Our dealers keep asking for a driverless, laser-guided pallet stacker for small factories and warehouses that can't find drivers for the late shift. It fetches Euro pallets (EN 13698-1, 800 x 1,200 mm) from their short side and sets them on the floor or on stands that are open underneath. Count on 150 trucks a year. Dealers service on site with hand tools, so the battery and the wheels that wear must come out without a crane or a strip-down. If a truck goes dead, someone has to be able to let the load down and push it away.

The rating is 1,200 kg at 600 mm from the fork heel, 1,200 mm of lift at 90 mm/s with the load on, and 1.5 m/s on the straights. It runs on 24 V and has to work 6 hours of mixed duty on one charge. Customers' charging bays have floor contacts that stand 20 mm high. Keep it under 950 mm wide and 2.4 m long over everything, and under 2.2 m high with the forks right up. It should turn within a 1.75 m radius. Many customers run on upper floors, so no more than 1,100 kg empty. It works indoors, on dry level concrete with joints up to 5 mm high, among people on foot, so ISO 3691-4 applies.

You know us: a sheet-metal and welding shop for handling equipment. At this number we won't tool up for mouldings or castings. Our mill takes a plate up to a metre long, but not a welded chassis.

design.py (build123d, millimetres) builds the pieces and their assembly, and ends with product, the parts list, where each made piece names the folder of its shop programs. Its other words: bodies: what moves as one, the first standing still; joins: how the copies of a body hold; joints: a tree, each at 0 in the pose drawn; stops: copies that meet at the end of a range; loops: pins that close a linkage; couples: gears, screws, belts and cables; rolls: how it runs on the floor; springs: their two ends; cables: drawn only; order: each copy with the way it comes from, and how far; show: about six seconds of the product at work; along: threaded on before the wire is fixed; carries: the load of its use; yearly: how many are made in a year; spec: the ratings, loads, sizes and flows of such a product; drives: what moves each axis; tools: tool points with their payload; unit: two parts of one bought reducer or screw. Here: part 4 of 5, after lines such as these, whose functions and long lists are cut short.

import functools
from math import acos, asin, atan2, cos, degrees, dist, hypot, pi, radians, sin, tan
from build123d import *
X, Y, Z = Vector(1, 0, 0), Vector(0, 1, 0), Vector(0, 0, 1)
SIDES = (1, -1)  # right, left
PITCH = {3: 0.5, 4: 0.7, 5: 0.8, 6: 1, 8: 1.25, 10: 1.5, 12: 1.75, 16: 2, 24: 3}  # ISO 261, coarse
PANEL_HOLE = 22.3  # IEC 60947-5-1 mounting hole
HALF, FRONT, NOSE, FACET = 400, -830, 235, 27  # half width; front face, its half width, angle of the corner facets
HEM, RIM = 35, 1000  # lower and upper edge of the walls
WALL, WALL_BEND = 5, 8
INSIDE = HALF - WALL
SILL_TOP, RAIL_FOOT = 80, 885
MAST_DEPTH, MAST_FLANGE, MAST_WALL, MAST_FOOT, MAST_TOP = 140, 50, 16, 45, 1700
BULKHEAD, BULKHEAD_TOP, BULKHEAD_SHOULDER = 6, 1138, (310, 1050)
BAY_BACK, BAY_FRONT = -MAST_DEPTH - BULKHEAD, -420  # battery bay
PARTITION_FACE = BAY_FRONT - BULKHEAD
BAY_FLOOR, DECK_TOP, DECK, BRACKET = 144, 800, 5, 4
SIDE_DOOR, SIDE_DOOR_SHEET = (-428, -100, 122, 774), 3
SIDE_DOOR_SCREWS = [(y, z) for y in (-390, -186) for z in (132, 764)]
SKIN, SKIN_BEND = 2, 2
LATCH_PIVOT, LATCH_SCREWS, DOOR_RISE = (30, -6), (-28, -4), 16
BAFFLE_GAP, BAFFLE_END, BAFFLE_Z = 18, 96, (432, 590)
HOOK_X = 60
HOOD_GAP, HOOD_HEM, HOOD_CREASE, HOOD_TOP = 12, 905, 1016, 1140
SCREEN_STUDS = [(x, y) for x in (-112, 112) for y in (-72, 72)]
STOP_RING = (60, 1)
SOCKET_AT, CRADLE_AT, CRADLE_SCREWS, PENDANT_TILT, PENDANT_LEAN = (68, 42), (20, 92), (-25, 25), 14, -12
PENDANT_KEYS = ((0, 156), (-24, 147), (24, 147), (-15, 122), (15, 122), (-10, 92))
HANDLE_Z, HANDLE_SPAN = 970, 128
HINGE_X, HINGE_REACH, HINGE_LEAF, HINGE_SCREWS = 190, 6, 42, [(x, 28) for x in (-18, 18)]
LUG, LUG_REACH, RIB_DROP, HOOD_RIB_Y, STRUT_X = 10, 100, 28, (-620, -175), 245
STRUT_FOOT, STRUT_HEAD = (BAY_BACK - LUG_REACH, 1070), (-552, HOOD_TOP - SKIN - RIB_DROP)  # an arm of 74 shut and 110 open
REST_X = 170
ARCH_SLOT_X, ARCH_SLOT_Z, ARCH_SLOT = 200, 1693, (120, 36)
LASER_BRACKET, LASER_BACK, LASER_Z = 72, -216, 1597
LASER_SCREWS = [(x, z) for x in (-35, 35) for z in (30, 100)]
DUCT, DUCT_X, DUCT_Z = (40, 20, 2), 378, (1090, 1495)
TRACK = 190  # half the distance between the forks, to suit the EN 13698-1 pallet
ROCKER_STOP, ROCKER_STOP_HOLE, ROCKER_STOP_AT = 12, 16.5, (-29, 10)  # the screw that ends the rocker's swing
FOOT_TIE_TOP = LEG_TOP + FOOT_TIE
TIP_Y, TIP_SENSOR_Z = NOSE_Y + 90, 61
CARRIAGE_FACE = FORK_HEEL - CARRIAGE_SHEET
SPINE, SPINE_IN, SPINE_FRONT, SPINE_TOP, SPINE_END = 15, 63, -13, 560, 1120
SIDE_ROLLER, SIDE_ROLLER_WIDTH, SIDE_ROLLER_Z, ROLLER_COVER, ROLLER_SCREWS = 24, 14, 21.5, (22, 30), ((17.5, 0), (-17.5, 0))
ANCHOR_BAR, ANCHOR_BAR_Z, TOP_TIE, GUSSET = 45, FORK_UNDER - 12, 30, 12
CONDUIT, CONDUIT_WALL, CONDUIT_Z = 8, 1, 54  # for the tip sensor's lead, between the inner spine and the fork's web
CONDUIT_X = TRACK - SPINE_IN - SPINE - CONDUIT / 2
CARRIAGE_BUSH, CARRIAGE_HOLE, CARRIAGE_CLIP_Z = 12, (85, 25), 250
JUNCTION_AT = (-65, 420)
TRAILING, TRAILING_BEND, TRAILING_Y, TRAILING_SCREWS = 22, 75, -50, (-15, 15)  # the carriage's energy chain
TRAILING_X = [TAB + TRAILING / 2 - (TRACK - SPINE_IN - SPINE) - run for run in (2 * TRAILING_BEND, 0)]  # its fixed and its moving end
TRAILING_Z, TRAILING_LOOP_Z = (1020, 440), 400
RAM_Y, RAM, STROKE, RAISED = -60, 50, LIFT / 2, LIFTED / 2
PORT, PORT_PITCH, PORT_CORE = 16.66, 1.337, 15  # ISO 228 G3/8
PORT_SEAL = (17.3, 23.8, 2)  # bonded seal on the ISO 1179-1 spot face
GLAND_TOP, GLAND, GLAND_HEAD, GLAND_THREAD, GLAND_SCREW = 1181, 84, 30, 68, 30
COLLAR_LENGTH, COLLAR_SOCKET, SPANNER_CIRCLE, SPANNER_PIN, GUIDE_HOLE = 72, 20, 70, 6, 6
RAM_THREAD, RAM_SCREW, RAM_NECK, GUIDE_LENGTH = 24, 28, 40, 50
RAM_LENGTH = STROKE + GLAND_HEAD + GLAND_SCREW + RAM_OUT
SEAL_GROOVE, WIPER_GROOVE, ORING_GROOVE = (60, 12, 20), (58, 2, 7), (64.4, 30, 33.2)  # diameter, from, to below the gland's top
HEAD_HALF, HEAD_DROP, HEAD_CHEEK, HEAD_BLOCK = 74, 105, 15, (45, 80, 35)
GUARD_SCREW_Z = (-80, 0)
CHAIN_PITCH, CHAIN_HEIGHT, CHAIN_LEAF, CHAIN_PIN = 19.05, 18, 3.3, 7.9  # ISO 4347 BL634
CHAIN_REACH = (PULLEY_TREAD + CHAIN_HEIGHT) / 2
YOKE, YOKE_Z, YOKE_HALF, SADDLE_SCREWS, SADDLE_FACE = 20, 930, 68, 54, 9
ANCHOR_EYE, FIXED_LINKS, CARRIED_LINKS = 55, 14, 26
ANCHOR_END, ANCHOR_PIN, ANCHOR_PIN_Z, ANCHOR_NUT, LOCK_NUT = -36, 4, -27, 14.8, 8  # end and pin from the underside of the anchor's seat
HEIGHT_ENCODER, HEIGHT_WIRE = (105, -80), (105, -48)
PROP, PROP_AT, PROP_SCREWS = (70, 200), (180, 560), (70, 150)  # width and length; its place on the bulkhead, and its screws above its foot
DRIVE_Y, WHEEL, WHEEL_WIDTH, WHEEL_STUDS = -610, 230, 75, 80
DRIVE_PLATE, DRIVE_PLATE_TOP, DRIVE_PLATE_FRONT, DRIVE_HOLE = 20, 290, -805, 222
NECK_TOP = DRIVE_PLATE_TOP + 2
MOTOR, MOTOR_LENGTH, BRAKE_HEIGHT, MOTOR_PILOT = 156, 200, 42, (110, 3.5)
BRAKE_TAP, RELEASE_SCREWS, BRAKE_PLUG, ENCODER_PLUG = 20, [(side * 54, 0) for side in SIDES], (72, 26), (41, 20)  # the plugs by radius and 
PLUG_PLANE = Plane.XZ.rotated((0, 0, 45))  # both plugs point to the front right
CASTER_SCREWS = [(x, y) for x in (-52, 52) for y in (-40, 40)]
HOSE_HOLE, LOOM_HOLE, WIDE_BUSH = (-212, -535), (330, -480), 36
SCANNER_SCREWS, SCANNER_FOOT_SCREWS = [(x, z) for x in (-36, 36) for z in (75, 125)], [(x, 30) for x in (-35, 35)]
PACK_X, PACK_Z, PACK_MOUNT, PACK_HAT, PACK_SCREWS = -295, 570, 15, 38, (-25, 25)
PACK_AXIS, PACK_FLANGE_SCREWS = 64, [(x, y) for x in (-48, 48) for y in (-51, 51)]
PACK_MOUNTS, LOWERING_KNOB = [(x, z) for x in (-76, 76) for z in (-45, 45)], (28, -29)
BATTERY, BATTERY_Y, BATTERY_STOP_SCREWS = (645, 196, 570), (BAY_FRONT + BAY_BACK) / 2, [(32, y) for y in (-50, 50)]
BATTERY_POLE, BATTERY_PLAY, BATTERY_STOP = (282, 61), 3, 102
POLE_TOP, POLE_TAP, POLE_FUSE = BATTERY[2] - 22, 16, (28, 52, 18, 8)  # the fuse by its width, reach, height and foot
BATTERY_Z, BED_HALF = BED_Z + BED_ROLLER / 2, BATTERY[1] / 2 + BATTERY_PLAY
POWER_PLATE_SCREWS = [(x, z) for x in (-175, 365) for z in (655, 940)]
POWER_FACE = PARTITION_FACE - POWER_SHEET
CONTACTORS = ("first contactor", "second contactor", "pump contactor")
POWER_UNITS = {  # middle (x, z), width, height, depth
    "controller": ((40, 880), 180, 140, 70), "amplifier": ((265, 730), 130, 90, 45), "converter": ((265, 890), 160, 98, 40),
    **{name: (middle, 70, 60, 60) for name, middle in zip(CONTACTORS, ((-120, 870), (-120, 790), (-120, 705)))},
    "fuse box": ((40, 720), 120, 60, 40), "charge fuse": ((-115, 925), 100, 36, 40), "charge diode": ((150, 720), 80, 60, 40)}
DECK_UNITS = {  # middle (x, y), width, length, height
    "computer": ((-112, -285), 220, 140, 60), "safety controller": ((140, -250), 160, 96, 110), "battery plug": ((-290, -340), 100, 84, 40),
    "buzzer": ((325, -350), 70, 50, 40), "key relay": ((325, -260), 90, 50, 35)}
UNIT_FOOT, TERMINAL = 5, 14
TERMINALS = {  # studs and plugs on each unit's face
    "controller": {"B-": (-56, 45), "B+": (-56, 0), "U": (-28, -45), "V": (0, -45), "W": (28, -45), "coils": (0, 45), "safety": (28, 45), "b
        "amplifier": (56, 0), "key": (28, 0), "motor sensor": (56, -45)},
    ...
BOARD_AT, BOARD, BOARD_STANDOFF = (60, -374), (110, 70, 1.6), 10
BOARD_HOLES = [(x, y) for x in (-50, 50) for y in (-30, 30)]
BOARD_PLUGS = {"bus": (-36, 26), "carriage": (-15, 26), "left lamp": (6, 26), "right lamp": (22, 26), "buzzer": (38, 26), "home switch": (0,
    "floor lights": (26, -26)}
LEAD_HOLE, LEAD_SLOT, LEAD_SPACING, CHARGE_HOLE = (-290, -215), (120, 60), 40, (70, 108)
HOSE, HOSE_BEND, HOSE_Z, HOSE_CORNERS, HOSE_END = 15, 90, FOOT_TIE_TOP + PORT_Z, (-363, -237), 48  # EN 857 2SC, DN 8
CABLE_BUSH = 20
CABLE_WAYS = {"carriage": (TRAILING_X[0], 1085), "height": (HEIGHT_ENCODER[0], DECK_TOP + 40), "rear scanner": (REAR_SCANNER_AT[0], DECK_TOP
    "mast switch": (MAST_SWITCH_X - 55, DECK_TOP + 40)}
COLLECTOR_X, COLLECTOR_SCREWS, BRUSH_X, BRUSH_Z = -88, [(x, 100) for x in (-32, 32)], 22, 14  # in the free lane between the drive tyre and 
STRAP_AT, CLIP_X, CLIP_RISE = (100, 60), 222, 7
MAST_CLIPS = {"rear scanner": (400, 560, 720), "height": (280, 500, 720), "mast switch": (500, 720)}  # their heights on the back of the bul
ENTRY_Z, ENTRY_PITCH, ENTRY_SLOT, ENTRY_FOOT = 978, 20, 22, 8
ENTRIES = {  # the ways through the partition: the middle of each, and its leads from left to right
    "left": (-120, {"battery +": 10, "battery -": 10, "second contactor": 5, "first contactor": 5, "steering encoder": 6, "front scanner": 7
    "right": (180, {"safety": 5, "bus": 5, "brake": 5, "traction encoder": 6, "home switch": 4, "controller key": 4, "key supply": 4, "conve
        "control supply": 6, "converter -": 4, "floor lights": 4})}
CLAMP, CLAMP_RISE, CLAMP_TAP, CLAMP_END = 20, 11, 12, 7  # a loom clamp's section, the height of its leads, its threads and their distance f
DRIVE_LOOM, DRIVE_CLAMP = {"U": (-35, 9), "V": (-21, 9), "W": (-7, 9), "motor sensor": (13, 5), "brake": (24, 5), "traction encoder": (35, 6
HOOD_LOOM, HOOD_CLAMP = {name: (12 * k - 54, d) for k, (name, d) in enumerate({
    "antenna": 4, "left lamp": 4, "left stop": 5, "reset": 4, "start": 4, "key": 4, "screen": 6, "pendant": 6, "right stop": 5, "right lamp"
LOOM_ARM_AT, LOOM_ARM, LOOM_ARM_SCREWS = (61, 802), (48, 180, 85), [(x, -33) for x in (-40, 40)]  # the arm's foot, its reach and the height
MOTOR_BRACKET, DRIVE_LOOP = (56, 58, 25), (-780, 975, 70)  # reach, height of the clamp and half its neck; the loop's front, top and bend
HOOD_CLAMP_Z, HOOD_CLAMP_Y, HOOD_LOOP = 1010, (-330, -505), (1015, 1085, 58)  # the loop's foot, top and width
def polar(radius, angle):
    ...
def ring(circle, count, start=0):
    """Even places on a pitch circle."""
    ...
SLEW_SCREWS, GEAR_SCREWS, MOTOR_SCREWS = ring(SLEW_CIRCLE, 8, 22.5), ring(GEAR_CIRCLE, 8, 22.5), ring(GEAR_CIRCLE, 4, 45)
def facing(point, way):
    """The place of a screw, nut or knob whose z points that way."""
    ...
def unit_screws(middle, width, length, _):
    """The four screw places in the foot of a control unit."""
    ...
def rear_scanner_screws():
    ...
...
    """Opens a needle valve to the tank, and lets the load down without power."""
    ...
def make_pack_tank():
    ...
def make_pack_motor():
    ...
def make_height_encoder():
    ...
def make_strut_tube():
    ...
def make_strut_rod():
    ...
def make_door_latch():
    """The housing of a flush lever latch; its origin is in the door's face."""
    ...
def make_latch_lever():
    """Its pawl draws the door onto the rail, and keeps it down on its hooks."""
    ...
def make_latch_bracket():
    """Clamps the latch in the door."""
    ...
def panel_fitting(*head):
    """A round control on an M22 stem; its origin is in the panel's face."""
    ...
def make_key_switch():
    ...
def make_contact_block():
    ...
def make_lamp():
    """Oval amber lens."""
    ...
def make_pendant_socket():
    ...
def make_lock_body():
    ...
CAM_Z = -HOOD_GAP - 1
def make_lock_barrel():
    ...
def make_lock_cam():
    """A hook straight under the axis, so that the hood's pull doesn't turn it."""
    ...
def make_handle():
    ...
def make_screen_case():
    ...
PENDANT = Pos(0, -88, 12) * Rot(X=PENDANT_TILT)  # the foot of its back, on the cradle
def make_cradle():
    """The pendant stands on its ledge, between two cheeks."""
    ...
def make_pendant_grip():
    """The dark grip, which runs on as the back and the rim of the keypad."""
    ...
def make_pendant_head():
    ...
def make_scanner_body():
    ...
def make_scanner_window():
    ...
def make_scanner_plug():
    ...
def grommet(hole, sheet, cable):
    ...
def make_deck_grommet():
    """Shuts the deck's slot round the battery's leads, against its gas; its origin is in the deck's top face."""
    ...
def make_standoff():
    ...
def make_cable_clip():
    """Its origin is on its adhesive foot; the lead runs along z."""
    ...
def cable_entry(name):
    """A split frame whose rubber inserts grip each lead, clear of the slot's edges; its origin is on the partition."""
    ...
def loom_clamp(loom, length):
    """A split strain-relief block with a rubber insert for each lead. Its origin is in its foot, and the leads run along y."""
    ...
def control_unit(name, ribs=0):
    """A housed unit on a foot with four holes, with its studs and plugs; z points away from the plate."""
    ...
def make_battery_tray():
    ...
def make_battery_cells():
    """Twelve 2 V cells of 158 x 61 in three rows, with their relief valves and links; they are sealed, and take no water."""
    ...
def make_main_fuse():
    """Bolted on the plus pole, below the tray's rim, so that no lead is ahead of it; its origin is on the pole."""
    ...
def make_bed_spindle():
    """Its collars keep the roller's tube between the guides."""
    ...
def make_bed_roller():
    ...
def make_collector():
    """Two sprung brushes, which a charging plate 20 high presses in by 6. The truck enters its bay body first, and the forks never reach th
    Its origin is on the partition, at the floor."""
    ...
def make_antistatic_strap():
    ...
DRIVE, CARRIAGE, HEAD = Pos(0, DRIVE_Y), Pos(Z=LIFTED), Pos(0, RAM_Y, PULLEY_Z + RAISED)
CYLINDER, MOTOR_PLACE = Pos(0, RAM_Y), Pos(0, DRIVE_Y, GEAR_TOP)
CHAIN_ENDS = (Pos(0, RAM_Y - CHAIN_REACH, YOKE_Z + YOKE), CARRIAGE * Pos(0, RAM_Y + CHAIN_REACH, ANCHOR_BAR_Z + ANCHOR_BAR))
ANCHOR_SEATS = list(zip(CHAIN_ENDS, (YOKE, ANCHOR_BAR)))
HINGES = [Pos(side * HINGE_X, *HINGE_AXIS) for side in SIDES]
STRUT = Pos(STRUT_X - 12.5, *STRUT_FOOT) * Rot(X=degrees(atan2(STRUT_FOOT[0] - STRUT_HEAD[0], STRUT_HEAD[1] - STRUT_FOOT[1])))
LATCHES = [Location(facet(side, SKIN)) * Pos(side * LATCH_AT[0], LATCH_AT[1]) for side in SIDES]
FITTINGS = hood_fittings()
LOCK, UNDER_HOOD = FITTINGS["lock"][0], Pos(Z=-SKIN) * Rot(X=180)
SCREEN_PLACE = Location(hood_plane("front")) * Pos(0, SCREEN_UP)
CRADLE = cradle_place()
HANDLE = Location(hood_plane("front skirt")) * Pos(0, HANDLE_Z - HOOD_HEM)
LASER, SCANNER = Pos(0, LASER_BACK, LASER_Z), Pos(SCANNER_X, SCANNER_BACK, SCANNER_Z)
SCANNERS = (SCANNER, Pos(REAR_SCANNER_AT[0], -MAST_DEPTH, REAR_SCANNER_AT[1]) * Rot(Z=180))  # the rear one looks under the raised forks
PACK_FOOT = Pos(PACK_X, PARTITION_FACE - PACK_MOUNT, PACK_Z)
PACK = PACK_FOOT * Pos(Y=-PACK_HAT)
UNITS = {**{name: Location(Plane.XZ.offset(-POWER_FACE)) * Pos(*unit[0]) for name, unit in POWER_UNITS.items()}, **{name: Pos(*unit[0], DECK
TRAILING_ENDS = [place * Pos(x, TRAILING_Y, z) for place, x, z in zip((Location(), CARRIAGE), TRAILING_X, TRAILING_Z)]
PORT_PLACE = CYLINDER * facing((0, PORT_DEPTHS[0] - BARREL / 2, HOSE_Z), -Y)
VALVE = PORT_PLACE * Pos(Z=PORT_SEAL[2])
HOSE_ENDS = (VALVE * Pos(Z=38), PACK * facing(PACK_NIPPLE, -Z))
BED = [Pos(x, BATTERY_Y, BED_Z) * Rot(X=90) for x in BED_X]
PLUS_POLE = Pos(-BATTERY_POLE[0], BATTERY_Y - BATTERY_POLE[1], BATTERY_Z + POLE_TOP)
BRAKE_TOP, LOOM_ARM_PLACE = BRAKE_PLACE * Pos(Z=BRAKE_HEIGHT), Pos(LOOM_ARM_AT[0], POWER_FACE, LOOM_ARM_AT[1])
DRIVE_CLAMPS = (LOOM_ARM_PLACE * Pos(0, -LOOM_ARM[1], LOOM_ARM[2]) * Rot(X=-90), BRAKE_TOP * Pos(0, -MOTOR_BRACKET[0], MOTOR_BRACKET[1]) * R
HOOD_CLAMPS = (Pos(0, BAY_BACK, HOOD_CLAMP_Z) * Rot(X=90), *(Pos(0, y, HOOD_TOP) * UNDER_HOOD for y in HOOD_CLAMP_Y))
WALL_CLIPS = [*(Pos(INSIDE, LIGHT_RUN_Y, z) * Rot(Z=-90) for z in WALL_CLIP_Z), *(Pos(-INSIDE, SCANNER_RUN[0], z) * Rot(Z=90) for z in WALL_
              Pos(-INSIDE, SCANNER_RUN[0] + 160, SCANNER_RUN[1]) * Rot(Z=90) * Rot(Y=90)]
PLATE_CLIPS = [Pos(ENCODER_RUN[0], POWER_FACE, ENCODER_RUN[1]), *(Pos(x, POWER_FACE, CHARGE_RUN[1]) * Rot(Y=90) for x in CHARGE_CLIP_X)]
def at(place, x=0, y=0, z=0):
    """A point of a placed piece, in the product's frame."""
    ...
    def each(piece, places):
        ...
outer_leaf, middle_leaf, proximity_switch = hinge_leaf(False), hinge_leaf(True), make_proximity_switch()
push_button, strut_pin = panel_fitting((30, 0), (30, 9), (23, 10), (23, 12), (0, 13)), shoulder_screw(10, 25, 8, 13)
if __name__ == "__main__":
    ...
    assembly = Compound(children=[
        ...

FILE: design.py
        HEAD * make_chain_guard(),  # Chain guard-1
        *each(button_screw(5, 10), [HEAD * facing((side * (HEAD_BLOCK[0] + HEAD_CHEEK) / 2, way * (HEAD_HALF + SKIN), z), way * Y) for side in SIDES for way in SIDES for z in GUARD_SCREW_Z]),  # Guard screw
        CYLINDER * Pos(Z=YOKE_Z) * make_saddle(),  # Saddle-1
        *each(cap_screw(8, 25), [CYLINDER * facing((side * SADDLE_SCREWS, SADDLE_FACE, YOKE_Z + YOKE / 2), Y) for side in SIDES]),  # Saddle screw
        PORT_PLACE * washer(*PORT_SEAL),  # Port seal-1
        VALVE * make_burst_valve(),  # Hose-burst valve-1
        *each(make_hose_end(), HOSE_ENDS),  # Hose end
        CHAIN_ENDS[0] * leaf_chain(FIXED_LINKS, YOKE),  # Chain fixed end-1
        CHAIN_ENDS[1] * leaf_chain(CARRIED_LINKS, ANCHOR_BAR),  # Chain carriage end-1
        *each(nut(16), [end * Pos(Z=z) for end, seat in ANCHOR_SEATS for z in (0, -seat - ANCHOR_NUT)]),  # Anchor nut
        *each(nut(16, LOCK_NUT), [end * Pos(Z=-seat - ANCHOR_NUT - LOCK_NUT) for end, seat in ANCHOR_SEATS]),  # Anchor lock nut
        *each(spring_pin(ANCHOR_PIN, 28), [end * facing((-14, 0, ANCHOR_PIN_Z - seat), X) for end, seat in ANCHOR_SEATS]),  # Anchor pin
        Pos(*HEIGHT_ENCODER, FOOT_TIE_TOP) * make_height_encoder(),  # Height encoder-1
        *each(cap_screw(6, 16), [Pos(*p, FOOT_TIE_TOP + 5) for p in height_encoder_screws()]),  # Height encoder screw
        Pos(PROP_AT[0], -MAST_DEPTH, PROP_AT[1]) * make_ram_prop(),  # Ram prop-1
        *each(cap_screw(6, 10), [facing((PROP_AT[0], BRACKET - MAST_DEPTH, PROP_AT[1] + z), Y) for z in PROP_SCREWS]),  # Prop screw
        *each(plain((0, -10), (6, -10), (6, 0), (25, 0), (25, PACK_MOUNT), (6, PACK_MOUNT), (6, PACK_MOUNT + 10), (0, PACK_MOUNT + 10)), [PACK_FOOT * facing((x, PACK_MOUNT, z), -Y) for x, z in PACK_MOUNTS]),  # Pack mount
        PACK_FOOT * make_pack_bracket(),  # Pack bracket-1
        *each(nut(6), [PACK_FOOT * facing((x, -BRACKET, z), -Y) for x, z in PACK_MOUNTS]),  # Pack nut
        PACK * make_pack_manifold(),  # Pump and valve block-1
        PACK * facing((LOWERING_KNOB[0], -2 * PACK_AXIS, LOWERING_KNOB[1]), -Y) * make_lowering_knob(),  # Hand lowering valve-1
        PACK * Pos(Y=-PACK_AXIS) * make_pack_tank(),  # Oil tank-1
        PACK * Pos(Y=-PACK_AXIS) * make_pack_motor(),  # Pump motor-1
        *each(cap_screw(6, 16), [PACK * facing((x, y - PACK_AXIS, side * 51), side * Z) for side in SIDES for x, y in PACK_FLANGE_SCREWS]),  # Pack flange screw
        *each(cap_screw(10, 20), [PACK * facing((0, BRACKET, z), Y) for z in PACK_SCREWS]),  # Pack screw

        Pos(0, PARTITION_FACE) * make_power_plate(),  # Power plate-1
        *each(cap_screw(6, 14), [facing((x, POWER_FACE, z), -Y) for x, z in POWER_PLATE_SCREWS]),  # Power plate screw
        UNITS["controller"] * control_unit("controller"),  # Traction controller-1
        UNITS["amplifier"] * control_unit("amplifier", 8),  # Steering amplifier-1
        UNITS["converter"] * control_unit("converter", 10),  # DC converter-1
        *each(control_unit(CONTACTORS[0]), [UNITS[name] for name in CONTACTORS]),  # Contactor
        UNITS["charge diode"] * control_unit("charge diode"),  # Charge diode-1
        UNITS["charge fuse"] * control_unit("charge fuse"),  # Charge fuse-1
        UNITS["fuse box"] * control_unit("fuse box"),  # Control fuse box-1
        *each(cap_screw(5, 12), [UNITS[name] * Pos(*p, UNIT_FOOT) for name, unit in POWER_UNITS.items() for p in unit_screws((0, 0), *unit[1:])]),  # Power unit screw
        LOOM_ARM_PLACE * make_loom_arm(),  # Loom arm-1
        *each(cap_screw(5, 12), [LOOM_ARM_PLACE * facing((x, -WALL, z), -Y) for x, z in LOOM_ARM_SCREWS]),  # Loom arm screw
        *each(loom_clamp(DRIVE_LOOM, DRIVE_CLAMP), DRIVE_CLAMPS),  # Drive loom clamp
        *each(button_screw(5, 12), [clamp * facing((x, 0, -sheet), -Z) for clamp, sheet in zip(DRIVE_CLAMPS, (WALL, BRACKET)) for x in clamp_screws(DRIVE_CLAMP)]),  # Drive clamp screw
        *each(loom_clamp(HOOD_LOOM, HOOD_CLAMP), HOOD_CLAMPS),  # Hood loom clamp
        *each(button_screw(5, 14), [facing((x, -MAST_DEPTH, HOOD_CLAMP_Z), Y) for x in clamp_screws(HOOD_CLAMP)]),  # Bulkhead clamp screw
        *each(button_screw(5, 10), [Pos(*p, HOOD_TOP) for p in hood_clamp_screws()]),  # Hood clamp screw
        Pos(ENTRIES["left"][0], BAY_FRONT, ENTRY_Z) * cable_entry("left"),  # Left cable entry-1
        Pos(ENTRIES["right"][0], BAY_FRONT, ENTRY_Z) * cable_entry("right"),  # Right cable entry-1
        *each(cap_screw(5, 14), [facing((x, BAY_FRONT + ENTRY_FOOT, z), Y) for name in ENTRIES for x, z in entry_screws(name)]),  # Cable entry screw
        UNITS["computer"] * control_unit("computer", 16),  # Navigation computer-1
        UNITS["safety controller"] * control_unit("safety controller"),  # Safety controller-1
        UNITS["battery plug"] * control_unit("battery plug"),  # Battery connector-1
        UNITS["buzzer"] * control_unit("buzzer"),  # Buzzer-1
        UNITS["key relay"] * control_unit("key relay"),  # Key relay-1
        *each(cap_screw(5, 10), [UNITS[name] * Pos(*p, UNIT_FOOT) for name, unit in DECK_UNITS.items() for p in unit_screws((0, 0), *unit[1:])]),  # Deck unit screw
        *each(make_standoff(), [Pos(BOARD_AT[0] + x, BOARD_AT[1] + y, DECK_TOP) for x, y in BOARD_HOLES]),  # Board standoff
        Pos(*BOARD_AT, DECK_TOP + BOARD_STANDOFF) * make_interface_board(),  # Interface board-1
        *each(cap_screw(3, 6), [Pos(BOARD_AT[0] + x, BOARD_AT[1] + y, DECK_TOP + BOARD_STANDOFF + BOARD[2]) for x, y in BOARD_HOLES]),  # Board screw
        SCANNER * make_scanner_bracket(),  # Scanner bracket-1
        *each(make_scanner_body(), SCANNERS),  # Safety scanner
        *each(make_scanner_window(), [scanner * Pos(Y=-58) for scanner in SCANNERS]),  # Safety scanner window
        *each(make_scanner_plug(), SCANNERS),  # Safety scanner plug
        *each(cap_screw(5, 12), [SCANNER * facing((x, BRACKET, z), Y) for x, z in SCANNER_SCREWS]),  # Scanner screw
        *each(cap_screw(5, 14), [facing((x, BAY_BACK, z), -Y) for x, z in rear_scanner_screws()]),  # Rear scanner screw
        *each(cap_screw(6, 16), [DRIVE * Pos(*p, DRIVE_PLATE_TOP + BRACKET) for p in scanner_foot_screws()]),  # Scanner bracket screw
        Pos(COLLECTOR_X, BAY_FRONT) * make_collector(),  # Charging collector-1
        *each(cap_screw(6, 14), [facing((COLLECTOR_X + x, BAY_FRONT + 8, z), Y) for x, z in COLLECTOR_SCREWS]),  # Collector screw
        Pos(STRAP_AT[0], BAY_FRONT) * make_antistatic_strap(),  # Antistatic strap-1
        facing((STRAP_AT[0], BAY_FRONT + 3, STRAP_AT[1]), Y) * button_screw(6, 10),  # Strap screw-1
        *each(bar(-4, 4, -290, 290, -6, 0), [Pos(side * (INSIDE - 0.5), -440, HEM) for side in SIDES]),  # Side floor light
        Pos(0, FRONT + WALL + 0.5, HEM) * bar(-225, 225, -4, 4, -6, 0),  # Front floor light-1
        *each(grommet(WIDE_BUSH, BULKHEAD, 28), [facing((x, BAY_FRONT, z), -Y) for x, z in ((HOSE_HOLE[0], HOSE_Z), CHARGE_HOLE)]),  # Partition grommet
        *each(grommet(WIDE_BUSH, DRIVE_PLATE, 28), [Pos(*p, DRIVE_PLATE_TOP - DRIVE_PLATE) for p in (HOSE_HOLE, LOOM_HOLE)]),  # Plate grommet
        Pos(*LEAD_HOLE, DECK_TOP) * make_deck_grommet(),  # Deck grommet-1
        *each(grommet(CABLE_BUSH, BULKHEAD, 8), [facing((x, -MAST_DEPTH, z), -Y) for x, z in CABLE_WAYS.values()]),  # Cable grommet
        *each(make_cable_clip(), [Pos(side * x, BAY_BACK, z) * Rot(Y=turn) for side in SIDES for x, z, turn in ((DUCT_X, RIM + 35, 0), (CLIP_X, RIM, 90))]),  # Cable clip
        *each(make_cable_clip(), [Pos(CABLE_WAYS[name][0], -MAST_DEPTH, z) * Rot(Z=180) for name, heights in MAST_CLIPS.items() for z in heights]),  # Mast clip
        *each(make_cable_clip(), WALL_CLIPS),  # Wall clip
        *each(make_cable_clip(), PLATE_CLIPS),  # Plate clip
        *each(make_bed_spindle(), BED),  # Bed roller spindle
        *each(make_bed_roller(), BED),  # Bed roller
        Pos(0, BATTERY_Y, BATTERY_Z) * make_battery_tray(),  # Battery tray-1
        Pos(0, BATTERY_Y, BATTERY_Z) * make_battery_cells(),  # Battery cells-1
        PLUS_POLE * make_main_fuse(),  # Main fuse-1
        PLUS_POLE * Pos(Z=POLE_FUSE[3]) * cap_screw(10, 20),  # Pole screw-1
        *each(make_battery_stop(), [Pos(side * BATTERY[0] / 2, BATTERY_Y, BAY_FLOOR) * Rot(Z=90 - 90 * side) for side in SIDES]),  # Battery stop
        *each(cap_screw(6, 10), [Pos(*p, BAY_FLOOR + BRACKET) for p in battery_stop_screws()]),  # Battery stop screw
        *each(make_side_door(), [Pos(HALF), Pos(-HALF - SIDE_DOOR_SHEET)]),  # Battery door
        *each(button_screw(5, 8), [facing((side * (HALF + SIDE_DOOR_SHEET), y, z), side * X) for side in SIDES for y, z in SIDE_DOOR_SCREWS]),  # Battery door screw

        Location() * make_front_door(),  # Front door-1
        Pos(Z=BAFFLE_Z[0]) * make_door_baffle(),  # Door baffle-1
        *each(make_door_hook(), [Pos(side * HOOK_X, FRONT, SILL_TOP) for side in SIDES]),  # Door hook
        *each(make_door_latch(), LATCHES),  # Door latch
        *each(make_latch_lever(), LATCHES),  # Latch lever
        *each(make_latch_bracket(), LATCHES),  # Latch bracket
        *each(button_screw(5, 10), [latch * facing((0, y, -25), -Z) for latch in LATCHES for y in LATCH_SCREWS]),  # Latch screw

        Location() * make_hood(),  # Hood-1
        Pos(STRUT_X, *STRUT_HEAD) * make_hood_rib(),  # Hood rib-1
        *each(make_hood_rest(), [Pos(side * REST_X, FRONT - HOOD_GAP + SKIN, RIM + 3) for side in SIDES]),  # Hood rest
        *each(plain((0, 0), (10, 0), (10, -3), (0, -3)), [Pos(side * REST_X, FRONT + WALL / 2, RIM + 3) for side in SIDES]),  # Hood buffer
        *each(outer_leaf, [hinge * Rot(X=-90) for hinge in HINGES]),  # Hood hinge fixed leaf
        *each(middle_leaf, [hinge * Rot(Z=180) for hinge in HINGES]),  # Hood hinge moving leaf
        *each(button_screw(5, 12), [hinge * facing((x, HINGE_REACH + BULKHEAD, -z), Y) for hinge in HINGES for x, z in HINGE_SCREWS]),  # Hinge screw
        *each(button_screw(5, 8), [hinge * Pos(x, -y, HINGE_REACH + SKIN) for hinge in HINGES for x, y in HINGE_SCREWS]),  # Hood screw
        STRUT * make_strut_tube(),  # Gas spring tube-1
        STRUT * make_strut_rod(),  # Gas spring rod-1
        *each(strut_pin, [facing((STRUT_X, *end), -X) for end in (STRUT_FOOT, STRUT_HEAD)]),  # Strut pin
        HANDLE * make_handle(),  # Handle-1
        HANDLE * UNDER_HOOD * make_handle_plate(),  # Handle plate-1
        *each(button_screw(6, 16), [HANDLE * UNDER_HOOD * Pos(side * HANDLE_SPAN / 2, 0, BRACKET) for side in SIDES]),  # Handle screw
        LOCK * make_lock_body(),  # Hood lock body-1
        LOCK * make_lock_barrel(),  # Hood lock barrel-1
        LOCK * make_lock_cam(),  # Hood lock cam-1
        LOCK * facing((0, 0, CAM_Z - 3), -Z) * button_screw(5, 8),  # Cam screw-1
        SCREEN_PLACE * make_screen_case(),  # Touchscreen-1
        SCREEN_PLACE * bar(-80, 80, -46, 50, 3, 4.5),  # Touchscreen glass-1
        *each(nut(4), [SCREEN_PLACE * Pos(*p) * UNDER_HOOD for p in SCREEN_STUDS]),  # Screen nut
        FITTINGS["button"][0] * push_button,  # Reset button-1
        FITTINGS["button"][1] * push_button,  # Start button-1
        FITTINGS["button"][2] * make_key_switch(),  # Key switch-1
        *each(panel_fitting((30, 0), (30, 7), (20, 9), (20, 15), (31, 16), (31, 23), (24, 28), (0, 29)), [place * Pos(Z=STOP_RING[1]) for place in FITTINGS["stop"]]),  # Emergency stop button
        *each(washer(PANEL_HOLE, *STOP_RING), FITTINGS["stop"]),  # Stop button ring
        *each(make_contact_block(), FITTINGS["button"] + FITTINGS["stop"]),  # Contact block
        *each(make_lamp(), FITTINGS["lamp"]),  # Amber lamp
        FITTINGS["socket"][0] * make_pendant_socket(),  # Pendant socket-1
        FITTINGS["antenna"][0] * panel_fitting((46, 0), (46, 6), (38, 12), (0, 12)),  # Antenna-1
        *each(nut(22), [place * UNDER_HOOD for kind in ("lamp", "socket", "antenna", "lock") for place in FITTINGS[kind]]),  # Panel nut
        CRADLE * make_cradle(),  # Pendant cradle-1
        *each(button_screw(5, 10), [CRADLE * Pos(0, up) * UNDER_HOOD for up in CRADLE_SCREWS]),  # Cradle screw
        CRADLE * PENDANT * make_pendant_grip(),  # Pendant grip-1
        CRADLE * PENDANT * Pos(0, 55) * plain((0, 0), (30, 0), (30, 5), (0, 5)),  # Pendant magnet-1
        CRADLE * PENDANT * make_pendant_head(),  # Pendant head-1
        *each(plain((0, 0), (14, 0), (14, 2), (11, 4), (0, 4)), [CRADLE * PENDANT * Pos(*p, 32) for p in PENDANT_KEYS]),  # Pendant key
    ])


# ---------------------------------------------------------------- the product

DARK, LIGHT, FORK_GREY, ZINC, BLACK = "#232628 paint", "#cfcfc3 paint", "#44484a paint", "zinc steel", "black plastic"
S235, S355, DC01, C45 = "mild steel S235", "structural steel S355", "steel DC01", "steel C45"
MAST_ROLLER, SLEWING = "combined mast roller bearing 107.7 x 31 with side roller, 23 kN", "sealed four-point slewing bearing 160 x 300 x 39"
GEARBOX, TRACTION = "helical-bevel wheel gearbox 24:1, oil filled, taper roller bearings", "AC traction motor 24 V 1.5 kW 3000 rpm 4.8 N m, with speed and temperature sensors"
GEARHEAD_NAME, SERVO_NAME = "planetary gearbox 80 mm 60:1", "servo motor 24 V 200 W 3000 rpm 0.64 N m, with multi-turn absolute encoder"
CASTER = "sprung swivel caster 115 x 55, 400 kg, 12 mm of travel, spring 33 N/mm preloaded to 1,000 N"
POWER_PACK = "hydraulic power pack 24 V 2.2 kW, 5.3 L/min, 180 bar, with relief, check, proportional lowering and hand lowering valve"
BRAKE_NAME = "spring-applied brake 24 V 25 W 16 N m, with hand release"
STEERING_ENCODER = "multi-turn absolute safety encoder 24 V, two channels, 16 turns by gear, with measuring pinion m3 z20"
BED_NAME = "steel conveyor roller 30 x 194 on ball bearings, 100 kg"
HINGE, GAS_SPRING, CAM_LOCK = "steel butt hinge 60 mm, tapped M5", "gas spring 10/22, 600 N", "quarter-turn cam lock, 22 mm"
NAVIGATION, SAFETY = "navigation laser scanner 360 deg, 24 V 36 W", "safety laser scanner 270 deg, 24 V 6 W"
PENDANT_NAME, BATTERY_NAME = "hold-to-run hand pendant with magnetic back", "sealed valve-regulated lead-acid traction battery 24 V 225 Ah, maintenance-free"
SHEAVE_BEARING, LATCH_NAME, SCREEN_NAME = "sealed sheave roller bearing SL04 5005, 25 x 47 x 30", "flush lever compression latch", "touchscreen panel 24 V 8 W"


def made(name, material, finish=DARK, **more):
    return {name: {"folder": name.lower().replace(" ", "_"), "material": material, "finish": finish, **more}}


def bought(name, what, finish=None, grams=None, **more):
    return {name: {"bought": what, **({"finish": finish} if finish else {}), **({"grams": grams} if grams else {}), **more}}


def thread(d, start, end, male=False, pitch=None):
    return {"male": male, "d": d, "pitch": pitch or PITCH[d], "from": list(start), "to": list(end)}


def tapped(d, places, start, end, plane=Plane.XY, male=False):
    return [thread(d, plane.from_local_coords((*p, start)), plane.from_local_coords((*p, end)), male) for p in places]


def copies(name, count=None):
    """All copies of a piece, or the numbered ones."""
    return [f"{name}-{k}" for k in (range(1, count + 1) if isinstance(count, int) else count or [1])]


def one(*names):
    return [f"{name}-1" for name in names]


def joined(how, these, those):
    """Each of the first copies with each of the second."""
    return [[a, b, how] for a in these for b in those]


def paired(how, these, those):
    """The first copies shared out evenly among the second."""
    return [[a, those[k * len(those) // len(these)], how] for k, a in enumerate(these)]


def put(names, way=None, travel=40, **more):
    return {"put": names if isinstance(names, list) else [names], **({"from": list(way), "travel": travel} if way is not None else {}), **more}


def each_side(name, count, way=X, travel=40):
    """The right-hand copies from the right, then the left-hand ones from the left."""
    return [put(copies(name, count // 2), way, travel), put(copies(name, range(count // 2 + 1, count + 1)), -way, travel)]


def group(name, steps, way, travel):
    return [{"group": name, "steps": steps}, put("@" + name, way, travel)]


def outward(place):
    return Plane(place).z_dir


def hinge(name, on, moves, point, axis, **more):
    return {"name": name, "type": "hinge", "on": on, "moves": moves, "at": list(point), "axis": list(axis), **more}


def cable(d, *way, finish="black rubber", body="frame", bend=None):
    """A cable by the corners of its way, bent to three and a half diameters; a body's name holds for the corners after it."""
    corners, through = [], []
    for item in way:
        if isinstance(item, str):
            body = item
        elif not corners or (Vector(item) - corners[-1][1]).length > 1:
            corners.append((body, Vector(item)))
    legs = [b - a for (_, a), (_, b) in zip(corners, corners[1:])]
    turns = list(zip(legs[:1] + legs, legs + legs[-1:]))
    wanted = [(bend or 3.5 * d) * tan(radians(before.get_angle(after)) / 2) for before, after in turns]
    room = [1, *(min(1, 0.98 * leg.length / max(a + b, 1)) for leg, a, b in zip(legs, wanted, wanted[1:])), 1]
    for k, ((body, point), (before, after)) in enumerate(zip(corners, turns)):
        back = wanted[k] * min(room[k:k + 2])
        ends = [(before, -back), (after, back)] if back > 0.5 else [(after, 0)]
        through += [[body, [round(v, 1) for v in point + leg.normalized() * step], [round(v, 3) for v in leg.normalized()]] for leg, step in ends]
    return {"d": d, "finish": finish, "through": through}

def lead(unit, terminal, rise):
    """From a unit's stud or plug straight out to a layer so far above its plate."""
    height, (x, y) = {**POWER_UNITS, **DECK_UNITS}[unit][3] + TERMINAL, TERMINALS[unit][terminal]
    return [at(UNITS[unit], x, y, height), at(UNITS[unit], x, y, rise)]


def link(d, start, end, rise, *past, **more):
    """A lead between two units on one plate; on the power plate it may go round by (x, z) corners."""
    return cable(d, *lead(*start, rise), *((x, POWER_FACE - rise, z) for x, z in past), *lead(*end, rise)[::-1], **more)


def entering(name, start, front):
    """A lead's diameter, and its way from a plug on the deck through its grip in the partition, to so far ahead of the power plate."""
    x, d = {**entry_ways("left"), **entry_ways("right")}[name]
    turn = [(x, BAY_FRONT + 55, ENTRY_Z)] if abs(start[-1].Z - ENTRY_Z) < 1 else [(x, BAY_FRONT + 90, start[-1].Z), (x, BAY_FRONT + 90, ENTRY_Z)]
    return d, *start, *turn, (x, POWER_FACE - front, ENTRY_Z)


def from_deck(unit, terminal, below=0):
    return lead(unit, terminal, ENTRY_Z - DECK_TOP - below)


def crossing(name, deck, power, rise, *past, **more):
    """A lead from a unit on the deck, through the partition, to one on the power plate."""
    return cable(*entering(name, from_deck(*deck), rise), *((x, POWER_FACE - rise, z) for x, z in past), *lead(*power, rise)[::-1], **more)


def to_drive(name, start, *end, finish="black rubber"):
    """A lead to the steered unit: up through the clamp on the loom arm, in a free loop of half a metre, and down through the clamp on the brake."""
    (x, d), (front, top, bend) = DRIVE_LOOM[name], DRIVE_LOOP
    fixed, turning = [at(clamp, x, 0, CLAMP_RISE) for clamp in DRIVE_CLAMPS]
    loop = [fixed + CLAMP / 2 * Z, (fixed.X, fixed.Y, top), (fixed.X, front, top), (x, front, turning.Z + 150), "drive unit", turning + 60 * Z, turning + CLAMP / 2 * Z]
    runs = [cable(d, *start, (fixed.X, fixed.Y, Vector(start[-1]).Z), fixed - CLAMP / 2 * Z), cable(d, *loop, bend=bend),
            cable(d, turning - CLAMP / 2 * Z, *end, body="drive unit")]
    return {"d": d, "finish": finish, "through": [point for run in runs for point in run["through"]]}


def side_plug(place, radius, height, run):
    """Into a plug in the side of the brake or its encoder."""
    return [at(place * Location(PLUG_PLANE), 0, height, radius + out) for out in (run, 0)]


def under_clamp(name):
    return at(DRIVE_CLAMPS[1], DRIVE_LOOM[name][0], -CLAMP / 2 - 14, CLAMP_RISE)


def to_hood(name, start, place, depth):
    """A lead from the deck, up through the clamp on the bulkhead, in a loop past the hinge, and through the clamps under the hood to one of its fittings."""
    (x, d), (foot, top, width), y, z = HOOD_LOOM[name], HOOD_LOOP, BAY_BACK - CLAMP_RISE, HOOD_TOP - SKIN - CLAMP_RISE
    back, turn = at(place, z=-depth), at(place, z=-depth - 6 * d - 10)
    out = HOOD_CLAMP_Y[name != "antenna"] - CLAMP / 2 - 25
    return cable(d, *start, (x, y, start[-1].Z), (x, y, top), (x, y - width, top), "hood", (x, y - width, foot), (x, y - 2 * width, foot), (x, y - 2 * width, z),
                 (x, out, z), (0.75 * turn.X, (turn.Y + out) / 2 - 20, min(turn.Z, 1080)), turn, back)


def from_mast(d, name, end, *way):
    """A lead from a sensor in the mast, up the bulkhead in its clips and through its grommet, to a unit on the deck."""
    (x, z), plug, (first, *_, last), y = CABLE_WAYS[name], lead(*end, 170), MAST_CLIPS[name], CLIP_RISE - MAST_DEPTH
    return cable(d, *way, (x, y, first - 25), (x, y, last + 25), (x, y + 24, z - 45), (x, y + 24, z), (x, BAY_BACK - 28, z), (x, BAY_BACK - 28, plug[1].Z), *plug[::-1])


def board_plug(name, rise=120):
    x, y = BOARD_PLUGS[name]
    return [Vector(BOARD_AT[0] + x, BOARD_AT[1] + y, DECK_TOP + BOARD_STANDOFF + z) for z in (BOARD[2] + 7, rise)]


def laser_lead(side, unit, finish):
    """Up the duct, behind the arch, out through its slot, and in a loop to the laser's foot."""
    x, y = side * DUCT_X, -MAST_DEPTH - DUCT[1] / 2
    return cable(6, *lead(unit, "laser", 200), (side * 190, y - 3, RIM), (x, y - 3, RIM), (x, y - 3, DUCT_Z[0] - 12), (x, y, DUCT_Z[0] + 20), (x, y, DUCT_Z[1] - 20),
                 (x, y + 2, 1540), (side * 300, y + 2, ARCH_SLOT_Z), (side * 235, y + 2, ARCH_SLOT_Z), (side * 200, -190, ARCH_SLOT_Z), (side * 180, -235, 1680),
                 (side * 140, -286, 1612), (side * 85, -286, LASER_Z - 10), (side * 40, -286, LASER_Z - 10), finish=finish)


def fork_lead(side):
    """From the tip sensor through the conduit, up through the anchor bar and its clip, to the junction box."""
    x, (up, y), back, z = side * CONDUIT_X, CARRIAGE_HOLE, CARRIAGE_FACE - 7, JUNCTION_AT[1]
    way = [(side * TRACK, TIP_Y - 30, TIP_SENSOR_Z), (side * TRACK, TIP_Y - 55, TIP_SENSOR_Z), (x, SPINE_END + 20, CONDUIT_Z), (x, y + 20, CONDUIT_Z),
           (side * up, y, CONDUIT_Z), (side * up, y, CARRIAGE_CLIP_Z - 110), (side * up, back, CARRIAGE_CLIP_Z - 40), (side * up, back, CARRIAGE_CLIP_Z + 40)]
    way += [(up, 48, z), (JUNCTION_AT[0] + 28, 48, z)] if side > 0 else [(-up, 45, z - 70), (-up, 45, z - 28)]
    return cable(4, *(at(CARRIAGE, *point) for point in way), body="carriage")


def energy_chain():
    """It hangs in a loop between its two ends, clear of the cylinder, and guides the carriage's cable."""
    (fixed, moving), loop = TRAILING_X, TRAILING_LOOP_Z + RAISED
    return {"d": TRAILING, "finish": "black plastic", "through": [
        ["frame", list(at(TRAILING_ENDS[0])), [0, 0, -1]], ["ram", [fixed, TRAILING_Y, loop], [0, 0, -1]],
        ["ram", [(fixed + moving) / 2, TRAILING_Y, loop - TRAILING_BEND], [1, 0, 0]], ["ram", [moving, TRAILING_Y, loop], [0, 0, 1]],
        ["carriage", list(at(TRAILING_ENDS[1])), [0, 0, 1]]]}


def charge_lead(side, *start, **more):
    """From the power plate, down through the drive plate, back through the partition and across under the battery, to one brush of the collector."""
    (x, y), z, brush = (LOOM_HOLE[0] + 5, LOOM_HOLE[1] + 4.5 * side), CHARGE_HOLE[1] + 5 * side, COLLECTOR_X + side * BRUSH_X
    return cable(8, *start, (x, y, 520), (x, y, z), (CHARGE_HOLE[0] + 110, -462, z), (CHARGE_HOLE[0], -462, z),
                 (CHARGE_HOLE[0], -375 - 10 * side, z), (brush, -375 - 10 * side, CHARGE_HOLE[1] + 5), (brush, -375 - 10 * side, 80), **more)


def battery_lead(side, terminal, *start, **more):
    """From the battery, under the deck and up through its grommet, to the battery connector."""
    x = LEAD_HOLE[0] + side * LEAD_SPACING / 2
    return cable(10, *start, (x, LEAD_HOLE[1], start[-1].Z), (x, LEAD_HOLE[1], 920), *lead("battery plug", terminal, 120)[::-1], **more)


def load_wheel_steps(n):
    ends = ((2 * n - 1, -X), (2 * n, X))
    bearings = [put([f"Wheel bearing inner ring-{m}", f"Wheel bearing outer ring-{m}"], way, 20) for m, way in ends]
    shims = [put(f"Wheel shim-{m}", way, 15) for m, way in ends]
    return {"group": f"load wheel {n}", "steps": [put([f"Load wheel hub-{n}", f"Load wheel tyre-{n}"]), *bearings, put(f"Wheel axle-{n}", X, 80), *shims]}


def bogie_steps(k, way):
    """Two load wheels are pressed between two rockers, and pinned into the leg from outside; with its stop screw and pin out, the bogie lifts out again."""
    wheels = (2 * k - 1, 2 * k)
    rockers = [{"group": f"rocker {n}", "steps": [put(f"Rocker-{n}"), put(f"Rocker bush-{n}", X, 10)]} for n in wheels]
    return [*map(load_wheel_steps, wheels), *rockers,
            *group(f"bogie {k}", [put(f"@rocker {2 * k}"), *(put(f"@load wheel {n}", X, 15) for n in wheels), put(f"@rocker {2 * k - 1}", X, 15)], Z, 90),
            put(f"Bogie pin-{k}", way, 120), put(f"Pin lock screw-{k}", way, 15), put(f"Bogie shim-{k}", -way, 10), put(f"Bogie circlip-{k}", -way, 10),
            put(f"Rocker stop screw-{k}", way, 25)]


def latch_steps(k):
    """A latch is swung into the hung door, pawl first; its bracket goes on from inside."""
    latch, plane = LATCHES[k - 1], Plane(LATCHES[k - 1])
    swing = {"at": list(at(latch, 0, 46.5)), "axis": list(plane.x_dir), "angle": -60}
    return [put([f"Door latch-{k}", f"Latch lever-{k}"], turn=swing, path=[list(-14 * Z), list(50 * plane.z_dir)]),
            put(f"Latch bracket-{k}", -plane.z_dir, 25), put(copies("Latch screw", (2 * k - 1, 2 * k)), -plane.z_dir, 15)]


def chain_run(x):
    first, last = [at(end, x, 0, ANCHOR_EYE + links * CHAIN_PITCH + CHAIN_HEIGHT / 2) for end, links in zip(CHAIN_ENDS, (FIXED_LINKS, CARRIED_LINKS))]
    wrap = [["ram", list(at(HEAD, x, *polar(CHAIN_REACH, a))), [0, *polar(1, a - 90)]] for a in (180, 135, 90, 45, 0)]
    return [{"d": CHAIN_HEIGHT, "finish": "blackened steel", "through": strand}
        for strand in ([["frame", list(first), [0, 0, 1]], *wrap[:3]], [*wrap[2:], ["carriage", list(last), [0, 0, -1]]])]


RED = {"finish": "red rubber"}
M22 = [thread(22, (0, 0, 0), (0, 0, -14), True, 1.5)]
LEAF_THREADS = tapped(5, HINGE_SCREWS, HINGE_REACH, 0)
M12 = [thread(12, (0, 0, 0), (0, 0, 40), True, 1)]
FIXED_THREAD, CARRIED_THREAD = ([thread(16, (0, 0, 30), (0, 0, ANCHOR_END - seat), True)] for seat in (YOKE, ANCHOR_BAR))
HANDS, SCANNER_PARTS = ("right", "left"), ("Safety scanner", "Safety scanner window", "Safety scanner plug")
WALLS, UPRIGHT_COPIES, SPINES = one("Right wall", "Left wall"), copies("Mast upright", 2), copies("Fork spine", 4)
MAST_CLIP_COPIES = copies("Mast clip", sum(map(len, MAST_CLIPS.values())))
MINUS_POLE, WALL_RUN, PLATE_RUN = Pos(BATTERY_POLE[0], BATTERY_Y + BATTERY_POLE[1], BATTERY_Z + POLE_TOP), INSIDE - CLIP_RISE, POWER_FACE - CLIP_RISE
PENDANT_FOOT, SOCKET_PLACE = CRADLE * PENDANT, FITTINGS["socket"][0]
PENDANT_COPIES = one("Pendant grip", "Pendant head", "Pendant magnet") + copies("Pendant key", 6)
HOOD_COPIES = (one("Hood", "Hood rib", "Handle", "Handle plate", "Hood lock body", "Touchscreen", "Touchscreen glass", "Reset button", "Start button",
                   "Key switch", "Pendant socket", "Antenna", "Pendant cradle") + PENDANT_COPIES
               + ["Strut pin-2"] + copies("Hood rest", 2) + copies("Hood buffer", 2) + copies("Hood hinge moving leaf", 2) + copies("Hood screw", 4)
               + copies("Handle screw", 2) + copies("Screen nut", 4) + copies("Emergency stop button", 2) + copies("Contact block", 5)
               + copies("Amber lamp", 2) + copies("Panel nut", 5) + copies("Cradle screw", 2) + copies("Stop button ring", 2)
               + copies("Hood loom clamp", (2, 3)) + copies("Hood clamp screw", 4))
LOCK_COPIES = one("Hood lock barrel", "Hood lock cam", "Cam screw")

product = {
    "name": "Driverless laser-guided pallet stacker (AGV forklift robot)",
    "yearly": 150,
    "pieces": {
        **made("Mast bulkhead", S355), **made("Leg", S355), **made("Leg cheek", S355), **made("Foot tie", S355), **made("Rib", S355), **made("Yoke", S355),
        **made("Mast upright", S355), **made("Mast cap", S355), **made("Mast foot", S355), **made("Cable duct", S235),
        **made("Bay floor", S235), **made("Deck", S235), **made("Partition", S235), **made("Drive plate", S355), **made("Right wall", S235), **made("Left wall", S235),
        **made("Sill", S235), **made("Front rail", S235), **made("Strut lug", S235), **made("Battery stop", S235, ZINC), **made("Battery door", S235),
        **made("Arch plate", S235), **made("Right ear", S235), **made("Left ear", S235), **made("Laser bracket", S235), **made("Arch roof", S235),
        **made("Arch tie", S235), **made("Battery guide", S235), **made("Upper battery guide", S235), **made("Chain tab", S235), **made("Switch tab", S235),
        **made("Saddle", S355, ZINC), **made("Drive ledge", S355), **made("Flap tab", S235), **made("Loom arm", S235, ZINC), **made("Motor bracket", S235, ZINC), **made("Ram prop", S355, ZINC),
        **made("Rocker", S355, ZINC), **made("Wheel axle", C45, "blackened steel"), **made("Bogie pin", C45, "chrome"),
        **made("Ring gear", C45, "blackened steel"), **made("Steering pinion", "alloy steel 42CrMo4", "blackened steel"), **made("Stop arm", S355, ZINC),
        **made("Post", "free-cutting steel 11SMnPb30", ZINC), **made("Steering plate", S235, ZINC), **made("Encoder plate", S235, ZINC),
        **made("Carriage plate", S355), **made("Fork spine", S355), **made("Fork", S355, FORK_GREY), **made("Tip plate", S355), **made("Anchor bar", S355),
        **made("Roller cheek", S355), **made("Top tie", S355), **made("Pallet flap", S235, ZINC),
        **made("Fork nose", S355, FORK_GREY), **made("Fork conduit", S235), **made("Cheek gusset", S355),
        **made("Cylinder barrel", S355), **made("Cylinder base", S355),
        **made("Cylinder collar", S355, threads=[thread(GLAND_THREAD, (0, 0, COLLAR_LENGTH), (0, 0, COLLAR_LENGTH - GLAND_SCREW - 1), pitch=2)]),
        **made("Gland", "ductile iron", "blackened steel", threads=[thread(GLAND_THREAD, (0, 0, -ORING_GROOVE[2]), (0, 0, -GLAND_HEAD - GLAND_SCREW), True, 2)]),
        **made("Ram", C45, "chrome", threads=[thread(RAM_THREAD, (0, 0, 6), (0, 0, RAM_SCREW), True),
            thread(RAM_THREAD, (0, 0, -RAM_LENGTH - 6), (0, 0, -RAM_LENGTH - RAM_SCREW), True)]),
        **made("Ram guide", "ductile iron", "cast iron", threads=[thread(RAM_THREAD, (0, 0, 0), (0, 0, -GUIDE_LENGTH))]),
        **made("Head block", S355, threads=[thread(RAM_THREAD, (0, 0, 0), (0, 0, HEAD_BLOCK[2]))]), **made("Head cheek", S355), **made("Chain guard", DC01),
        **made("Chain pulley", C45, "blackened steel"), **made("Pulley pin", C45, "blackened steel"),
        **made("Pulley spacer", "free-cutting steel 11SMnPb30", "blackened steel"),
        **made("Scanner bracket", S235), **made("Pack bracket", S235, ZINC), **made("Power plate", "aluminium 5052-H32", "aluminium"),
        **made("Interface board", "FR4", "green plastic"),
        **made("Front door", DC01, LIGHT), **made("Door baffle", DC01, LIGHT), **made("Door hook", S235, LIGHT), **made("Hood", DC01, LIGHT),
        **made("Hood rest", S235, LIGHT), **made("Hood rib", S235, LIGHT), **made("Handle plate", S235, ZINC),

        **bought("Navigation laser", NAVIGATION, "#2f7fb0 paint", 1900, threads=tapped(6, LASER_SCREWS, 0, 12, Plane.XZ)),
        **bought("Navigation laser window", NAVIGATION, BLACK, 500),
        **bought("Safety scanner", SAFETY, "#e2c31c paint", 850, threads=tapped(5, SCANNER_SCREWS, 0, 10, Plane.XZ)),
        **bought("Safety scanner window", SAFETY, BLACK, 200),
        **bought("Safety scanner plug", SAFETY, "#34383a plastic", 150),
        **bought("Load wheel hub", "polyurethane load wheel 85 x 58, 550 kg", "steel", 650),
        **bought("Load wheel tyre", "polyurethane load wheel 85 x 58, 550 kg", "#8c8672 plastic", 190),
        **bought("Wheel bearing inner ring", "BEARING 6204"), **bought("Wheel bearing outer ring", "BEARING 6204"),
        **bought("Wheel shim", "DIN 988 shim 20 x 28 x 1.5", "steel"), **bought("Roller shim", "DIN 988 shim 45 x 55 x 1", "steel"),
        **bought("Bogie shim", "DIN 988 shim 20 x 28 x 1", "steel"),
        **bought("Rocker bush", "ISO 3547 plain bush 20 x 23 x 8, steel with PTFE lining", "steel"),
        **bought("Gland bush", "ISO 3547 plain bush 50 x 55 x 30, steel with PTFE lining", "steel"),
        **bought("Anchor pin", "ISO 8752 spring pin 4 x 28", "blackened steel", material="spring steel"),
        **bought("Bogie circlip", "DIN 471 circlip 20 x 1.2", "blackened steel", material="spring steel", flexible=True),
        **bought("Rocker stop screw", "DIN 7984 low head cap screw M12 x 20, 10.9, with thread lock", "blackened steel",
            threads=[thread(ROCKER_STOP, (0, 0, 0), (0, 0, -20), True)]),
        **bought("Pulley circlip", "DIN 471 circlip 25 x 1.2", "blackened steel", material="spring steel", flexible=True),
        **bought("Caster mount", CASTER, ZINC, 2900, threads=tapped(10, CASTER_SCREWS, DRIVE_PLATE_TOP - DRIVE_PLATE, DRIVE_PLATE_TOP - DRIVE_PLATE - 12)),
        **bought("Caster plunger", CASTER, ZINC, 1100), **bought("Caster spring", CASTER, "steel", 370, material="spring steel"),
        **bought("Caster fork", CASTER, ZINC, 1400), **bought("Caster wheel", CASTER, "#8c8672 plastic", 1500),
        **bought("Slewing bearing outer ring", SLEWING, "steel", 6300), **bought("Slewing bearing inner ring", SLEWING, "steel", 5800),
        **bought("Gearbox housing", GEARBOX, "#55595c paint", 19000, threads=tapped(10, GEAR_SCREWS, NECK_TOP, NECK_TOP - 25)),
        **bought("Gearbox input pinion", GEARBOX, "steel", 900),
        **bought("Gearbox layshaft", GEARBOX, "steel", 2400),
        **bought("Gearbox output shaft", GEARBOX, "steel", 4000, threads=tapped(10, ring(WHEEL_STUDS, 5, 90), 14, 28.9, WHEEL_AXIS)),
        **bought("Drive wheel hub", "polyurethane drive wheel 230 x 75", "cast iron", 4800),
        **bought("Drive tyre", "polyurethane drive wheel 230 x 75", "#8c8672 plastic", 1200),
        **bought("Traction motor case", TRACTION, "aluminium", 3500, threads=tapped(6, brake_screws(), MOTOR_LENGTH, MOTOR_LENGTH - BRAKE_TAP)),
        **bought("Traction stator", TRACTION, "copper", 9500), **bought("Traction rotor", TRACTION, "steel", 4500),
        **bought("Traction brake", BRAKE_NAME, ZINC, 2700, threads=tapped(4, [(side * 36, 0) for side in SIDES], BRAKE_HEIGHT, BRAKE_HEIGHT - 10)),
        **bought("Brake disc", BRAKE_NAME, "steel", 200), **bought("Brake hand release", BRAKE_NAME, "#c8321e paint", 10),
        **bought("Traction encoder", "hollow-shaft safety encoder 58 mm, two channels", BLACK, 300),
        **bought("Steering gearhead case", GEARHEAD_NAME, "blackened steel", 2100, threads=tapped(5, ring(70, 4), 100, 86)),
        **bought("Steering gearhead output", GEARHEAD_NAME, "steel", 800, threads=tapped(6, [(0, 0)], SHAFT_END + 0.5, SHAFT_END + 16)),
        **bought("Steering gearhead sun", GEARHEAD_NAME, "steel", 250),
        **bought("Steering servo case", SERVO_NAME, "black paint", 850), **bought("Steering servo rotor", SERVO_NAME, "steel", 300),
        **bought("Steering encoder", STEERING_ENCODER, "aluminium", 600), **bought("Measuring pinion", STEERING_ENCODER, "steel", 400),
        **bought("Mast switch", "inductive safety switch M12 x 1, 24 V, two channels, range 4 mm", "nickel", 30, threads=M12),
        **bought("Pinion key", "DIN 6885 parallel key 6 x 6 x 28", "steel"), **bought("Pinion washer", "shaft end washer 6.6 x 28 x 3", ZINC),
        **bought("Steering home switch", "inductive proximity switch M12 x 1, 24 V", "nickel", 30, threads=M12),
        **bought("Pallet switch", "inductive proximity switch M12 x 1, 24 V, 4 mm range", "nickel", 30, threads=M12),
        **bought("Fork tip sensor", "photoelectric sensor M12 x 1, 24 V", "nickel", 30, threads=M12),
        **bought("Sensor nut", "lock nut M12 x 1", "nickel", threads=[thread(12, (0, 0, 0), (0, 0, 4), pitch=1)]),
        **bought("Mast roller inner ring", MAST_ROLLER, "steel", 700), **bought("Mast roller outer ring", MAST_ROLLER, "steel", 1050),
        **bought("Side roller", MAST_ROLLER, "steel", 45),
        **bought("Roller stud", "weld-on stud 60 of the combined mast roller", "steel", material=S355,
            threads=tapped(5, ROLLER_SCREWS, ROLLER_COVER[0] - 0.2, ROLLER_COVER[0] - 16.2)),
        **bought("Energy chain end", "end bracket of the energy chain 22 x 22, bend radius 75", BLACK, 40, material="PA6"),
        **bought("Height wire end", "wire end M6 of the draw-wire encoder, with thread lock", "steel", threads=[thread(6, (0, 0, 0), (0, 0, 10), True)]),
        **bought("Hose end", "crimped swivel end M18 x 1.5, 24 deg cone with O-ring, for DN 8 hose", ZINC, 70, threads=[thread(18, (0, 0, -11), (0, 0, 0), pitch=1.5)]),
        **bought("Flap hinge fixed leaf", HINGE, ZINC, 90, threads=LEAF_THREADS), **bought("Flap hinge moving leaf", HINGE, ZINC, 90, threads=LEAF_THREADS),
        **bought("Hood hinge fixed leaf", HINGE, "blackened steel", 90, threads=LEAF_THREADS),
        **bought("Hood hinge moving leaf", HINGE, "blackened steel", 90, threads=LEAF_THREADS),
        **bought("Flap spring", "compression spring 1.2 x 14 x 32, 2 N/mm", "steel", 3, material="spring steel"),
        **bought("Strut pin", "ISO 7379 shoulder screw 10 x 25, M8", "blackened steel", threads=[thread(8, (0, 0, 0), (0, 0, -13), True)]),
        **bought("Junction box", "sensor junction box, 4 ports, IP67", BLACK, 120),
        **bought("Rod seal", "polyurethane rod seal 50 x 60 x 7", "blue rubber", material="TPU"),
        **bought("Wiper", "wiper ring 50 x 58 x 5, ISO 6195 type A", "black rubber", material="rubber NBR"),
        **bought("Gland O-ring", "ORING 64x2.5", material="rubber NBR"), **bought("Bleed seal", "copper sealing washer 6 x 10 x 1", "copper", material="copper"),
        **bought("Pulley bearing inner ring", SHEAVE_BEARING, "steel", 90), **bought("Pulley bearing outer ring", SHEAVE_BEARING, "steel", 140),
        **bought("Port seal", "bonded sealing washer G3/8, 17.3 x 23.8 x 2, steel with a self-centring NBR lip", ZINC),
        **bought("Hose-burst valve", "hose-burst valve G3/8", ZINC, 70,
            threads=[thread(PORT, (0, 0, 0), (0, 0, -12), True, PORT_PITCH), thread(18, (0, 0, 24), (0, 0, 38), True, 1.5)]),
        **bought("Chain fixed end", "leaf chain BL634, 75 kN, on its M16 anchor", "blackened steel", threads=FIXED_THREAD),
        **bought("Chain carriage end", "leaf chain BL634, 75 kN, with M16 carriage anchor", "blackened steel", threads=CARRIED_THREAD),
        **bought("Height encoder", "draw-wire absolute encoder 2,000 mm, CAN", "aluminium", 700),
        **bought("Pack mount", "anti-vibration mount 25 x 15, M6 studs", "black rubber", 30,
            threads=[thread(6, (0, 0, 0), (0, 0, -10), True), thread(6, (0, 0, PACK_MOUNT), (0, 0, PACK_MOUNT + 10), True)]),
        **bought("Pump and valve block", POWER_PACK, "aluminium", 4500, threads=tapped(10, [(0, z) for z in PACK_SCREWS], 0, 20, Plane.XZ)
                 + [t for side in SIDES for t in tapped(6, [(x, y - PACK_AXIS) for x, y in PACK_FLANGE_SCREWS], side * 45, side * 31)]
                 + tapped(12, [LOWERING_KNOB], 2 * PACK_AXIS, 2 * PACK_AXIS - 16, Plane.XZ) + [thread(18, Vector(PACK_NIPPLE) + 14 * Z, PACK_NIPPLE, True, 1.5)]),
        **bought("Oil tank", POWER_PACK, "white plastic", 2200), **bought("Pump motor", POWER_PACK, "black paint", 8000),
        **bought("Hand lowering valve", POWER_PACK, "#c8321e paint", 60, threads=[thread(12, (0, 0, 0), (0, 0, -14), True)]),
        **bought("Traction controller", "AC motor controller 24 V 250 A, CAN, with key input, precharge, contactor and valve outputs", BLACK, 1900),
        **bought("Steering amplifier", "servo amplifier 24 V 30 A peak, CAN", "aluminium", 500),
        **bought("DC converter", "isolated DC converter 24 V to 24 V 200 W", "aluminium", 600),
        **bought("Contactor", "DC contactor 24 V 250 A, with mirror contact and coil suppressor", BLACK, 450),
        **bought("Key relay", "key relay 24 V 20 A with low-voltage cut-off", BLACK, 150), **bought("Main fuse", "battery terminal fuse 250 A in its insulated holder", BLACK, 90),
        **bought("Charge diode", "ideal-diode battery isolator 24 V 100 A", "aluminium", 250),
        **bought("Left cable entry", "split cable entry frame with 6 strain-relief grommets", BLACK, 70, material="PA6"),
        **bought("Right cable entry", "split cable entry frame with 11 strain-relief grommets", BLACK, 120, material="PA6"),
        **{name: {"bought": f"strain-relief cable clamp for {len(loom)} leads, M5 inserts", "finish": BLACK, "material": "PA6",
                  "threads": tapped(5, [(x, 0) for x in clamp_screws(length)], 0, CLAMP_TAP)}
           for name, loom, length in (("Drive loom clamp", DRIVE_LOOM, DRIVE_CLAMP), ("Hood loom clamp", HOOD_LOOM, HOOD_CLAMP))},
        **bought("Control fuse box", "fuse box, 15 A and 30 A", BLACK, 150), **bought("Charge fuse", "fuse 80 A in its holder", BLACK, 150),
        **bought("Navigation computer", "fanless vehicle computer 24 V 25 W, CAN, Ethernet, Wi-Fi", "aluminium", 1700),
        **bought("Safety controller", "safety PLC 24 V 8 W with speed monitor and three 2 A safety outputs", "#e2c31c plastic", 800),
        **bought("Battery connector", "DIN 43589 battery connector 320 A", "#55595c plastic", 500),
        **bought("Buzzer", "buzzer 24 V 1 W", BLACK, 80),
        **bought("Board standoff", "hexagon spacer M3 x 10, male and female", "brass",
            threads=[thread(3, (0, 0, 0), (0, 0, -5), True), thread(3, (0, 0, BOARD_STANDOFF), (0, 0, 3))]),
        **bought("Charging collector", "charging collector, two poles, 100 A", "copper", 900),
        **bought("Antistatic strap", "conductive antistatic strap", "black rubber", 10, material="rubber NBR"),
